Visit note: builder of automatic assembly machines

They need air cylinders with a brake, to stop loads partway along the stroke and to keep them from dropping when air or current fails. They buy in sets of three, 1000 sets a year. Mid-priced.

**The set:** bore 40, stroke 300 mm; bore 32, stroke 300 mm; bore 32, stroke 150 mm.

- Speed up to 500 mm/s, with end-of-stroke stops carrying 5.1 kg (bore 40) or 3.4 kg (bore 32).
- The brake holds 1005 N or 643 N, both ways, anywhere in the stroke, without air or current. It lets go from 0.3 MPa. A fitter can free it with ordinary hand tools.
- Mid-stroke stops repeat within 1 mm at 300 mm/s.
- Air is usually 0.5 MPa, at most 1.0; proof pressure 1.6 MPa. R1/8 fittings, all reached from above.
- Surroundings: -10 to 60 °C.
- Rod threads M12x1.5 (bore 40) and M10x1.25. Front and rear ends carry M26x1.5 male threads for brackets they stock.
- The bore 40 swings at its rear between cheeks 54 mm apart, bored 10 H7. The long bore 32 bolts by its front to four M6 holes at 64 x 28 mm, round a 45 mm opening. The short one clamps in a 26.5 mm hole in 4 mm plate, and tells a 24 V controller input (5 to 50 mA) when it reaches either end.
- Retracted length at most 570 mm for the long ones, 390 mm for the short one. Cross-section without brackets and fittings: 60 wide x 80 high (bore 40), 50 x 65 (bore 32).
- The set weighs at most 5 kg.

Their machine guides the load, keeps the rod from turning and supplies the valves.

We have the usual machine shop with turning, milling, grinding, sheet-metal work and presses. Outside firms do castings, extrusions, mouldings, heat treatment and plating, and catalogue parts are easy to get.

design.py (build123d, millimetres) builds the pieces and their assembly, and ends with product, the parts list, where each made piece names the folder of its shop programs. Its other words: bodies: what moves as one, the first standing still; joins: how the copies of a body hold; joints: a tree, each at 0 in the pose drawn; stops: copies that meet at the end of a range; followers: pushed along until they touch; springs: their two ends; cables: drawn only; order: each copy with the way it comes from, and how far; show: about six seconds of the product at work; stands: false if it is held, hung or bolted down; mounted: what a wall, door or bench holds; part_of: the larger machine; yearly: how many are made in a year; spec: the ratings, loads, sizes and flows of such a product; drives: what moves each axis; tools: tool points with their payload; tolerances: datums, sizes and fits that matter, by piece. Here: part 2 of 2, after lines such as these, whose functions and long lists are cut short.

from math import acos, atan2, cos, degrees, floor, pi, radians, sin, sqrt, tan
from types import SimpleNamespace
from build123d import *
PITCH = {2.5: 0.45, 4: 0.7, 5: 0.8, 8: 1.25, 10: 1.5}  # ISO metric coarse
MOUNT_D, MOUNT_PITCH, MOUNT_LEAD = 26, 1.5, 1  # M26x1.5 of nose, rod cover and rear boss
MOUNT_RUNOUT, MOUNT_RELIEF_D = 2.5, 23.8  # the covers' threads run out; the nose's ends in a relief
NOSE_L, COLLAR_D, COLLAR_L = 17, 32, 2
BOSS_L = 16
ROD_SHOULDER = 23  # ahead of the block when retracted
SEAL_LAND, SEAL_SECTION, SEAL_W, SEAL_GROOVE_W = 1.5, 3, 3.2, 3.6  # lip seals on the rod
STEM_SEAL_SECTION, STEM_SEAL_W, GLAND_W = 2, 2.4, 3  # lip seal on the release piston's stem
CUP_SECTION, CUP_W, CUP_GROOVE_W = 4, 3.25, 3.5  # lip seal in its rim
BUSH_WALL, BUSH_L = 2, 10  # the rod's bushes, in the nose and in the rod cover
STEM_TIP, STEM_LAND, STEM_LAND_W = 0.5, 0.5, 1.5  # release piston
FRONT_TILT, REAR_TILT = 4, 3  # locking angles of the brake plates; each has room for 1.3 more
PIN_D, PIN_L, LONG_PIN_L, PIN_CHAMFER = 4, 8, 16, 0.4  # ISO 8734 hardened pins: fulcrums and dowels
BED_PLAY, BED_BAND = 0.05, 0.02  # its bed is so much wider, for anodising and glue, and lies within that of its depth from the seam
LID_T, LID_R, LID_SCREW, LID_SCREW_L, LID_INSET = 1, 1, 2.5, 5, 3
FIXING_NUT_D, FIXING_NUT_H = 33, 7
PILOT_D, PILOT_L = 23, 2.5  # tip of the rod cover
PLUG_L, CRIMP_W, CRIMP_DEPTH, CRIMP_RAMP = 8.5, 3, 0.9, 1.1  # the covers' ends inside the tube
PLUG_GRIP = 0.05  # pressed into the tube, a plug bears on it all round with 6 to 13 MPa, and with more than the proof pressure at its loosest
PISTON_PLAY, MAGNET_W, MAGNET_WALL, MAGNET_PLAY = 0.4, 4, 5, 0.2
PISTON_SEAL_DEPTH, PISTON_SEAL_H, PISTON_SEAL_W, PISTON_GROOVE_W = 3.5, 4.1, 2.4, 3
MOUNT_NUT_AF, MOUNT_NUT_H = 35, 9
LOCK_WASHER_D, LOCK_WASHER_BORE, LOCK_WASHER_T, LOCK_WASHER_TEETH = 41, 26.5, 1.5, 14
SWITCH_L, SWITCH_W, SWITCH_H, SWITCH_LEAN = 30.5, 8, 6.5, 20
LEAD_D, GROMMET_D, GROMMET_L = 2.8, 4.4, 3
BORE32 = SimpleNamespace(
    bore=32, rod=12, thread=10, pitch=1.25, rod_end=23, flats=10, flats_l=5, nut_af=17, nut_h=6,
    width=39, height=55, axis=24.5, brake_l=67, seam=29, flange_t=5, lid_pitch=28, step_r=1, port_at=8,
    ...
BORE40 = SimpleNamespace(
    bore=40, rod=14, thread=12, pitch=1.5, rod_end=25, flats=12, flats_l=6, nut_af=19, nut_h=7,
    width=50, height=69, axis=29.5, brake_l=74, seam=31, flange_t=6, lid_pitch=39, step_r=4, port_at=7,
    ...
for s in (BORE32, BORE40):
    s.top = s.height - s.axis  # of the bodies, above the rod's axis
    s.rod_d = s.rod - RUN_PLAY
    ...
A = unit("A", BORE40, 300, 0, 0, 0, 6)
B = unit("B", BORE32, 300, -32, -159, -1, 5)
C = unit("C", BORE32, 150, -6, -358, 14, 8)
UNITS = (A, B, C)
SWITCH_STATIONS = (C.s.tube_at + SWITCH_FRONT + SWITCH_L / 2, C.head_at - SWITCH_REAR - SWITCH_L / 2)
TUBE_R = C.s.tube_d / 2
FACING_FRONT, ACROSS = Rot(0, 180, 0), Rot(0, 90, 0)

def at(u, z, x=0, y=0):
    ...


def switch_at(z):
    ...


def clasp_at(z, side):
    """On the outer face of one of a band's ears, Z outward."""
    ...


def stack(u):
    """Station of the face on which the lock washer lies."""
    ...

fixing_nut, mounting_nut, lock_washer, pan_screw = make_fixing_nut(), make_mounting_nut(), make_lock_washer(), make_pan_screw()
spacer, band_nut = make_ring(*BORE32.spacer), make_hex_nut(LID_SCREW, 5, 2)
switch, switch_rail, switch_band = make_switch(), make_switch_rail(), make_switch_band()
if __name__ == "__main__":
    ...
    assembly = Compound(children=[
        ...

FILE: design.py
        *[at(u, stack(u) - LOCK_WASHER_T) * lock_washer for u in (B, C)],  # Toothed washer
        *[at(u, stack(u) - LOCK_WASHER_T - MOUNT_NUT_H) * Rot(0, 0, turn) * mounting_nut for u, turn in ((B, 40), (C, -20))],  # Mounting nut
        *[switch_at(z) * way * switch for z, way in zip(SWITCH_STATIONS, (Pos(), FACING_FRONT))],  # Reed switch
        *[switch_at(z) * Pos(0, TUBE_R + SWITCH_H, 0) * switch_rail for z in SWITCH_STATIONS],  # Switch rail
        *[switch_at(z) * switch_band for z in SWITCH_STATIONS],  # Switch band
        *[clasp_at(z, -1) * pan_screw for z in SWITCH_STATIONS],  # Band screw
        *[clasp_at(z, 1) * band_nut for z in SWITCH_STATIONS],  # Band nut
    ])

# ---------------------------------------------------------------- product
ANODISED, SATIN, ZINC, BLACK = "#c2c3c3 anodised aluminium", "aluminium", "zinc steel", "blackened steel"
ALLOY = "aluminium 6061-T6"
SPEED = 500  # mm a second


def copy(u, piece, k=1, of=1):
    """The name of the k-th of the copies that a unit has of a piece in its bore."""
    return f"{piece} {u.s.bore}-{k + (of if u is C else 0)}"


def cut_to_stroke(u, piece):
    return f"{piece} {u.s.bore}x{u.stroke}"


def point(u, z, x=0, y=0):
    return list(at(u, z, x, y).position)


def way(u, z=0, x=0, y=0):
    return list(at(u, z, x, y).position - u.place.position)


def pivot(u, p):
    """A plate rocks on its fulcrum pin while the rod keeps its bore centred: it turns about this point, level with the pin."""
    return point(u, (p.locked_at + p.square_at) / 2, y=abs(p.square_at - p.locked_at) / 2 / tan(radians(p.tilt / 2)))


def thread(male, d, pitch, start, end):
    return {"male": male, "d": d, "pitch": pitch, "from": [0, 0, start], "to": [0, 0, end]}


def made(name, material, finish, **more):
    return {name: {"folder": name.lower().replace(" ", "_"), "material": material, "finish": finish, **more}}


def rubber(name, grams):
    return {"bought": name, "material": "rubber NBR", "finish": "black rubber", "grams": grams}


def hard_pin(length):
    return {"bought": f"ISO 8734 hardened and ground dowel pin {PIN_D} m6 x {length}", "material": "bearing steel 100Cr6", "finish": "steel"}


def pieces_of(s):
    n, tip = s.bore, s.cover_l + BOSS_L
    return {
        **made(f"Front body {n}", ALLOY, ANODISED, threads=[thread(True, MOUNT_D, MOUNT_PITCH, -NOSE_L, -COLLAR_L - MOUNT_RUNOUT)]),
        **made(f"Rear body {n}", ALLOY, ANODISED),
        **made(f"Nose bush {n}", "acetal (POM)", "white plastic"),
        **made(f"Cover bush {n}", "acetal (POM)", "white plastic", folder=f"nose_bush_{n}"),
        **made(f"Release bush {n}", "acetal (POM)", "white plastic"),
        **made(f"Release piston {n}", ALLOY, ANODISED),
        **made(f"Front brake plate {n}", "alloy steel 42CrMo4", BLACK),
        **made(f"Rear brake plate {n}", "alloy steel 42CrMo4", BLACK),
        **made(f"Return spring {n}", "spring steel", BLACK),
        **made(f"Brake spring {n}", "spring steel", BLACK),
        **made(f"Dust cover {n}", "aluminium 5052-H32", ANODISED),
        **made(f"Brake flange {n}", "mild steel S235", ZINC),
        **made(f"Rod cover {n}", ALLOY, SATIN, threads=[thread(True, MOUNT_D, MOUNT_PITCH, tip - PILOT_L, s.cover_l + MOUNT_RUNOUT)]),
        **made(f"Head cover {n}", ALLOY, SATIN, threads=[thread(True, MOUNT_D, MOUNT_PITCH, tip, s.cover_l + MOUNT_RUNOUT)]),
        **made(f"Cushion {n}", "TPU", "#d9c9a0 plastic"),
        **made(f"Front piston {n}", ALLOY, SATIN),
        **made(f"Rear piston {n}", ALLOY, SATIN),
        **made(f"Wear ring {n}", "acetal (POM)", "white plastic", flexible=True),
        f"Release stem seal {n}": rubber(f"pneumatic U-cup rod seal NBR {s.bush_d}x{s.bush_d + 2 * STEM_SEAL_SECTION}x{STEM_SEAL_W}", 0.3),
        f"Release piston seal {n}": rubber(f"pneumatic U-cup piston seal NBR {s.release_d}x{s.release_d - 2 * CUP_SECTION}x{CUP_W}", 1.3),
        f"Rod seal {n}": rubber(f"pneumatic U-cup rod seal NBR {s.rod}x{s.rod + 2 * SEAL_SECTION}x{SEAL_W}", 0.5),
        f"Piston seal {n}": rubber(f"double-acting pneumatic piston seal NBR {n}x{n - 2 * PISTON_SEAL_DEPTH:g}x{PISTON_SEAL_W}", 1.1),
        f"Piston magnet {n}": {"bought": f"plastic-bonded ferrite ring magnet {n - 1}x{s.hub_d + MAGNET_PLAY}x{MAGNET_W - MAGNET_PLAY}", "material": "ferrite", "finish": "dark grey plastic", "grams": round(n / 6, 1)},
        f"Body screw {n}": {"bought": f"ISO4762 M{s.screw}x{s.body_screw_l}", "finish": BLACK},
        f"Flange screw {n}": {"bought": f"ISO4762 M{s.screw}x{s.flange_screw_l}", "finish": BLACK},
        f"Piston nut with thread lock {n}": {"bought": f"ISO4032 M{s.stud}", "finish": ZINC},
        f"Rod nut {n}": {"bought": f"JIS B1181 type 3 hexagon nut M{s.thread}x{s.pitch}", "material": "steel", "finish": ZINC, "threads": [thread(False, s.thread, s.pitch, 0, s.nut_h)]},
    }


def tolerances_of(s):
    """With each pin bed within its band of depth from the seam, the plates' stack keeps to half of what the rear toe can take up."""
    n = s.bore
    plate = lambda p: {"datums": [[s.plate_w / 2 - 1, s.rod, p.t / 2]],
                       "features": [{"at": [s.rod / 2, 0, 0], "size": "H6", "ra": 0.4}, {"at": [0, p.fulcrum, -p.t / 2], "place": 0.01}]}
    plug = {"features": [{"at": [(n + PLUG_GRIP) / 2, 0, z], "size": "js7"} for z in (-CRIMP_W - 1, 1 - PLUG_L)]}  # keeps 0.02 of its grip
    foot, dowel_x, dowel_y = 2 - s.axis, s.dowels[0][0] + PIN_D / 2, s.dowels[0][1]
    bed = lambda *floor: [{"at": list(floor), "position": 2 * BED_BAND}]
    front = {"datums": [[0, foot, s.seam], [s.release_d / 2, 0, s.rim_groove_at], [dowel_x, dowel_y, s.seam - PIN_L / 4]],
             "features": bed(s.front_pin_x, s.front.fulcrum, s.seam - PIN_D / 2)}
    rear = {"datums": [[0, foot, 0], [PILOT_D / 2, 0, s.rear_l - s.pilot_depth + 1], [dowel_x, dowel_y, PIN_L / 4]],
            "features": bed(0, s.rear.fulcrum, s.ledge + PIN_D / 2)}
    return {f"Front brake plate {n}": plate(s.front), f"Rear brake plate {n}": plate(s.rear), f"Rod cover {n}": plug, f"Head cover {n}": plug,
            f"Front body {n}": front, f"Rear body {n}": rear}


# Anaerobic compound locks the piston nut, the fixing nuts and the brake's cap screws, seals the piston on the rod's shoulder,
# and bonds the fulcrum pins in their beds. The covers are pressed into the tube with elastic sealant in their grooves, and its
# ends are then rolled in; there is no tube gasket. A cone leads the piston seal into the tube.
# The brake is stacked upright in its rear body. A 4 mm pin in the release groove holds it open while it is slid onto the rod, and
# is drawn before the dust cover goes on; the steps leave that tool out, and carry the plates along tilted
def steps_of(u):
    """Piston and rod, the two covers, the crimped cylinder, then the brake on its nose, then the mountings."""
    s, k, tag = u.s, UNITS.index(u), u.tag
    front, rear, up = way(u, -1), way(u, 1), [0, 0, 1]
    put = lambda names, side=None, travel=0: {"put": names if isinstance(names, list) else [names], **({"from": side, "travel": travel} if side else {})}
    four = lambda piece: [copy(u, piece, i, 4) for i in range(1, 5)]
    two = lambda piece: [f"{piece}-{2 * k + i}" for i in (1, 2)]
    long = u.tail - u.tip
    rod = [put(cut_to_stroke(u, "Piston rod") + "-1"),
           {"group": f"front piston {tag}", "steps": [put(copy(u, "Front piston")), put(copy(u, "Piston seal"), front, 15), put(copy(u, "Piston magnet"), rear, 15)]},
           put(f"@front piston {tag}", rear, 45),
           {"group": f"rear piston {tag}", "steps": [put(copy(u, "Rear piston")), put(copy(u, "Wear ring"), rear, 15)]},
           put(f"@rear piston {tag}", rear, 35),
           *([put(f"Spacer-{k}", rear, 20)] if s.spacer[2] else []),
           put(copy(u, "Piston nut with thread lock"), rear, 20)]
    rod_cover = [put(copy(u, "Rod cover")), put(copy(u, "Rod seal", 2, 2), rear, 45), put(copy(u, "Cover bush"), rear, 40), put(copy(u, "Cushion", 1, 2), rear, 10)]
    head_cover = [put(copy(u, "Head cover")), put(copy(u, "Cushion", 2, 2), front, 10)]
    release = [put(copy(u, "Release piston")), put(copy(u, "Release piston seal"), rear, 15)]
    front_body = [put(copy(u, "Front body")), put(copy(u, "Rod seal", 1, 2), front, 15), put(copy(u, "Nose bush"), rear, 50), put(copy(u, "Release stem seal"), rear, 35),
                  put(copy(u, "Release bush"), rear, 35), {"group": f"release piston {tag}", "steps": release}, put(f"@release piston {tag}", rear, 35), put(two("Front fulcrum pin"), rear, 10)]
    brake = [put(copy(u, "Rear body")), put(two("Dowel"), front, 10), put(f"Rear fulcrum pin-{k + 1}", front, 30), put(copy(u, "Rear brake plate"), front, 30),
             put(copy(u, "Brake spring"), front, 25), put(copy(u, "Front brake plate"), front, 20), put([copy(u, "Return spring", i, 2) for i in (1, 2)], front, 35),
             {"group": f"front body {tag}", "steps": front_body}, put(f"@front body {tag}", front, 20), put(four("Body screw"), front, 60)]
    steps = [put(cut_to_stroke(u, "Cylinder tube") + "-1"),
             {"group": f"rod {tag}", "steps": rod}, put(f"@rod {tag}", rear, long),
             {"group": f"rod cover {tag}", "steps": rod_cover}, put(f"@rod cover {tag}", front, 160),
             {"group": f"head cover {tag}", "steps": head_cover}, put(f"@head cover {tag}", rear, 30),
             put(copy(u, "Brake flange"), front, 135), put(f"Fixing nut-{k + 1}", front, 130),
             {"group": f"brake {tag}", "steps": brake}, put(f"@brake {tag}", front, 130), put(four("Flange screw"), rear, 25),
             put("Bright dust cover 32-1" if u is C else copy(u, "Dust cover"), up, 20), put([f"Cover screw-{4 * k + i}" for i in range(1, 5)], up, 15)]
    if u is A:
        steps += [put("Trunnion-1", rear, 25), put("Fixing nut-4", rear, 20)]
    else:
        steps += [*([put("Front flange-1", front, 55)] if u is B else []), put(f"Toothed washer-{k}", front, 55), put(f"Mounting nut-{k}", front, 50)]
    if u is C:
        outward = way(u, x=sin(radians(SWITCH_LEAN)), y=cos(radians(SWITCH_LEAN)))
        across = list(clasp_at(0, 1).position - clasp_at(0, -1).position)
        for i in (1, 2):
            steps += [put(f"Reed switch-{i}", outward, 20), put(f"Switch rail-{i}", outward, 20), {"put": [f"Switch band-{i}"], "in_place": "opened"},
                      put(f"Band screw-{i}", [-v for v in across], 15), put(f"Band nut-{i}", across, 6)]
    return steps + [put(copy(u, "Rod nut"), front, 25)]


def lead(start, heading, points):
    """A switch's lead, from its grommet through (x, y, station) points of unit C."""
    mouth = switch_at(start) * Pos(0, TUBE_R + SWITCH_H / 2, heading * (SWITCH_L / 2 + GROMMET_L))
    return {"d": LEAD_D, "finish": "#5a5a5a rubber", "through": [["frame", list(mouth.position), way(C, heading)], *[["frame", point(C, z, x, y)] for x, y, z in points]]}


pieces = {
    **pieces_of(BORE40), **pieces_of(BORE32),
    "Bright dust cover 32": {"folder": "dust_cover_32", "material": "aluminium 5052-H32", "finish": "#f0f0f0 anodised aluminium"},
    **made("Fixing nut", "free-cutting steel 11SMnPb30", ZINC, threads=[thread(False, MOUNT_D, MOUNT_PITCH, 0, FIXING_NUT_H)]),
    **made("Mounting nut", "free-cutting steel 11SMnPb30", ZINC, threads=[thread(False, MOUNT_D, MOUNT_PITCH, 0, MOUNT_NUT_H)]),
    **made("Front flange", "structural steel S355", ZINC),
    **made("Trunnion", "mild steel S235", ZINC),
    **made("Switch rail", "stainless steel 304", "stainless steel", flexible=True),
    **made("Switch band", "stainless steel 304", "stainless steel", flexible=True),
    "Front fulcrum pin": hard_pin(PIN_L),
    "Rear fulcrum pin": hard_pin(LONG_PIN_L),
    "Dowel": hard_pin(PIN_L),
    "Cover screw": {"bought": f"ISO7045 M{LID_SCREW}x{LID_SCREW_L}", "finish": ZINC},
    "Band screw": {"bought": f"ISO7045 M{LID_SCREW}x{LID_SCREW_L}", "finish": "stainless steel"},
    "Band nut": {"bought": f"ISO4032 M{LID_SCREW}", "finish": "stainless steel"},
    "Spacer": {"bought": f"ISO7089 M{BORE32.stud}", "finish": ZINC},
    "Toothed washer": {"bought": "internal tooth lock washer M26", "material": "steel", "finish": ZINC},
    "Reed switch": {"bought": "two-wire reed cylinder switch 24 V DC 50 mA with lead", "material": "PBT-GF30", "finish": "black plastic", "grams": 4},
}
bodies, joins, joints, stops, followers, springs, drives, flows, loads = {"frame": []}, [], [], [], [], [], [], [], []
for k, u in enumerate(UNITS):
    s, tag = u.s, u.tag
    tube, rod = cut_to_stroke(u, "Cylinder tube"), cut_to_stroke(u, "Piston rod")
    pieces |= made(tube, "stainless steel 304", "stainless steel", set=True)
    pieces |= made(rod, "steel C45", "chrome", threads=[thread(True, s.thread, s.pitch, u.tip, -ROD_SHOULDER), thread(True, s.stud, PITCH[s.stud], u.tail, u.stud_at)])
    tube, rod = tube + "-1", rod + "-1"
    front_plate, rear_plate = copy(u, "Front brake plate"), copy(u, "Rear brake plate")
    # The rod nut is a jam nut: it stands loose until the machine's fitting is screwed against it.
    on_rod = ("Front piston", "Rear piston", "Piston seal", "Piston magnet", "Wear ring", "Piston nut with thread lock", "Rod nut")
    bodies |= {f"rod {tag}": [rod, *[copy(u, p) for p in on_rod], *([f"Spacer-{k}"] if s.spacer[2] else [])],
               f"release piston {tag}": [copy(u, "Release piston"), copy(u, "Release piston seal")],
               f"front plate {tag}": [front_plate], f"rear plate {tag}": [rear_plate]}
    joins += [[tube, copy(u, "Rod cover"), "crimp"], [tube, copy(u, "Head cover"), "crimp"],
              *[[copy(u, bush), copy(u, seat), "press"] for bush, seat in (("Nose bush", "Front body"), ("Release bush", "Front body"), ("Cover bush", "Rod cover"))],  # and barbed
              *[[f"Dowel-{2 * k + i}", copy(u, "Rear body"), "press"] for i in (1, 2)],
              *[[f"Front fulcrum pin-{2 * k + i}", copy(u, "Front body"), "glue"] for i in (1, 2)], [f"Rear fulcrum pin-{k + 1}", copy(u, "Rear body"), "glue"],
              [copy(u, "Cushion", 1, 2), copy(u, "Rod cover"), "snap"], [copy(u, "Cushion", 2, 2), copy(u, "Head cover"), "snap"],
              [copy(u, "Wear ring"), copy(u, "Rear piston"), "snap"]]
    joints += [
        # The rod is also free to turn, which the machine's own guide prevents
        {"name": f"stroke {tag}", "type": "slide", "on": "frame", "moves": f"rod {tag}", "at": point(u, -BUSH_L / 2), "axis": way(u, -1), "range": [0, u.travel], "after": {f"release {tag}": s.travel}},
        {"name": f"release {tag}", "type": "slide", "on": "frame", "moves": f"release piston {tag}", "at": point(u, s.floor), "axis": way(u, 1), "range": [0, s.travel]},
        {"name": f"front tilt {tag}", "type": "hinge", "on": "frame", "moves": f"front plate {tag}", "at": pivot(u, s.front), "axis": way(u, x=-1), "range": [0, FRONT_TILT]},
        {"name": f"rear tilt {tag}", "type": "hinge", "on": "frame", "moves": f"rear plate {tag}", "at": pivot(u, s.rear), "axis": way(u, x=1), "range": [0, REAR_TILT]}]
    stops += [{"joint": f"stroke {tag}", "at": 0, "between": [copy(u, "Rear piston"), copy(u, "Cushion", 2, 2)]},
              {"joint": f"stroke {tag}", "at": u.travel, "between": [copy(u, "Front piston"), copy(u, "Cushion", 1, 2)]},
              {"joint": f"release {tag}", "at": 0, "between": [copy(u, "Release piston"), copy(u, "Front body")]},
              {"joint": f"release {tag}", "at": s.travel, "between": [copy(u, "Release piston"), copy(u, "Rear body")]}]
    followers += [{"joint": f"front tilt {tag}", "between": [front_plate, copy(u, "Release piston")], "toward": -1},
                  {"joint": f"rear tilt {tag}", "between": [rear_plate, front_plate], "toward": -1}]
    springs += [{"copy": copy(u, "Brake spring"), "from": [f"front plate {tag}", point(u, s.front.seat_at, y=s.spring_y)], "to": [f"rear plate {tag}", point(u, s.rear.seat_at, y=s.spring_y)]},
                *[{"copy": copy(u, "Return spring", i, 2), "from": [f"release piston {tag}", point(u, s.rim_end, x)], "to": ["frame", point(u, s.seam + s.return_depth, x)]}
                  for i, x in ((1, s.return_x), (2, -s.return_x))]]
    release_area = pi / 4 * (s.release_d ** 2 - s.bush_d ** 2)
    drives += [{"joint": f"stroke {tag}", "by": [tube, copy(u, "Front piston")], "rated": s.push, "peak": 2 * s.push, "speed": SPEED, "brake": True},  # at 0.5 and 1.0 MPa
               {"joint": f"release {tag}", "by": [copy(u, "Front body"), copy(u, "Release piston")], "rated": round(0.3 * release_area), "peak": round(release_area), "speed": 100}]  # at 0.3 and 1.0 MPa; its speed is an estimate
    flows += [{"of": "air", "bar": 10, "in": point(u, s.port_at, y=s.axis - 2), "out": point(u, s.floor + STEM_LAND / 2, y=-s.passage_y)},
              {"of": "air", "bar": 10, "in": point(u, s.brake_l + s.cover_l / 2, y=s.cover_flat - 2), "out": point(u, u.piston_at - 5, y=s.rod)},
              {"of": "air", "bar": 10, "in": point(u, u.head_at + s.cover_l / 2, y=s.cover_flat - 2), "out": point(u, u.head_at + s.cover_l - 4)}]
    loads += [{"in": tube, "bar": 16}, *[{"on": rod, "newtons": s.holding, "way": way(u, z), "at": point(u, u.tip)} for z in (-1, 1)]]
for i in (1, 2):
    joins += [[f"Switch band-{i}", "Cylinder tube 32x150-1", "clamp"], [f"Switch band-{i}", f"Switch rail-{i}", "clamp"]]

product = {
    "name": "Pneumatic brake cylinders, series",
    "yearly": 1000,
    "pieces": pieces,
    "tolerances": {**tolerances_of(BORE40), **tolerances_of(BORE32)},
    "bodies": bodies,
    "joins": joins,
    "joints": joints,
    "stops": stops,
    "followers": followers,
    "springs": springs,
    "drives": drives,
    # The payload is the mass that the cushions stop at full speed; the machine's own guide carries its weight.
    "tools": [{"on": cut_to_stroke(u, "Piston rod") + "-1", "at": point(u, u.tip), "payload_kg": round(2 * u.s.cushion_joules / (SPEED / 1000) ** 2, 1)} for u in UNITS],
    # Air comes from the machine's valves to three Rp1/8 ports a unit: brake release, 0.3 to 1.0 MPa; rod side and head side, 0.15 to 1.0 MPa.
    # 24 V DC, 5 to 50 mA a switch, comes from two inputs of the machine's controller: each reed switch has one two-core lead.
    "cables": [lead(SWITCH_STATIONS[0], 1, [(10, 19, 160), (17, 23, 187), (17, 20, 220), (16, 18, 258), (10, 19, 284), (2, 16, 308), (-2, 15, 362)]),
               lead(SWITCH_STATIONS[1], -1, [(7, 19, 204), (15, 17, 193), (24, 15, 204), (20, 14, 232), (18, 14, 260), (12, 16, 290), (1, 12, 314), (-4, 11, 368)])],
    "order": [step for u in UNITS for step in ({"group": f"unit {u.tag}", "steps": steps_of(u)}, {"put": [f"@unit {u.tag}"], "from": [0, 0, 1], "travel": 80})],
    "show": [{"move": {f"release {u.tag}": u.s.travel for u in UNITS}, "seconds": 0.4},
             {"move": {f"stroke {u.tag}": u.stroke / 2 for u in UNITS}, "seconds": 1.1},
             {"move": {f"release {u.tag}": 0 for u in UNITS}, "seconds": 0.5},
             {"move": {f"release {u.tag}": u.s.travel for u in UNITS}, "seconds": 0.5},
             {"move": {f"stroke {u.tag}": u.travel for u in UNITS}, "seconds": 1.1},
             {"move": {f"stroke {u.tag}": 0 for u in UNITS}, "seconds": 2},
             {"move": {f"release {u.tag}": 0 for u in UNITS}, "seconds": 0.4}],
    "stands": False,
    "mounted": [copy(u, "Front body") for u in UNITS],
    "part_of": "automatic assembly machine",
    "spec": {"grams": 4460,
             "celsius": [-10, 60], "volts": 24, "flows": flows, "loads": loads,
             "mates": [[copy(u, piece), f"M{MOUNT_D}x{MOUNT_PITCH}"] for u in UNITS for piece in ("Front body", "Head cover")]
                      + [[cut_to_stroke(u, "Piston rod") + "-1", f"M{u.s.thread}x{u.s.pitch}"] for u in UNITS]},
}
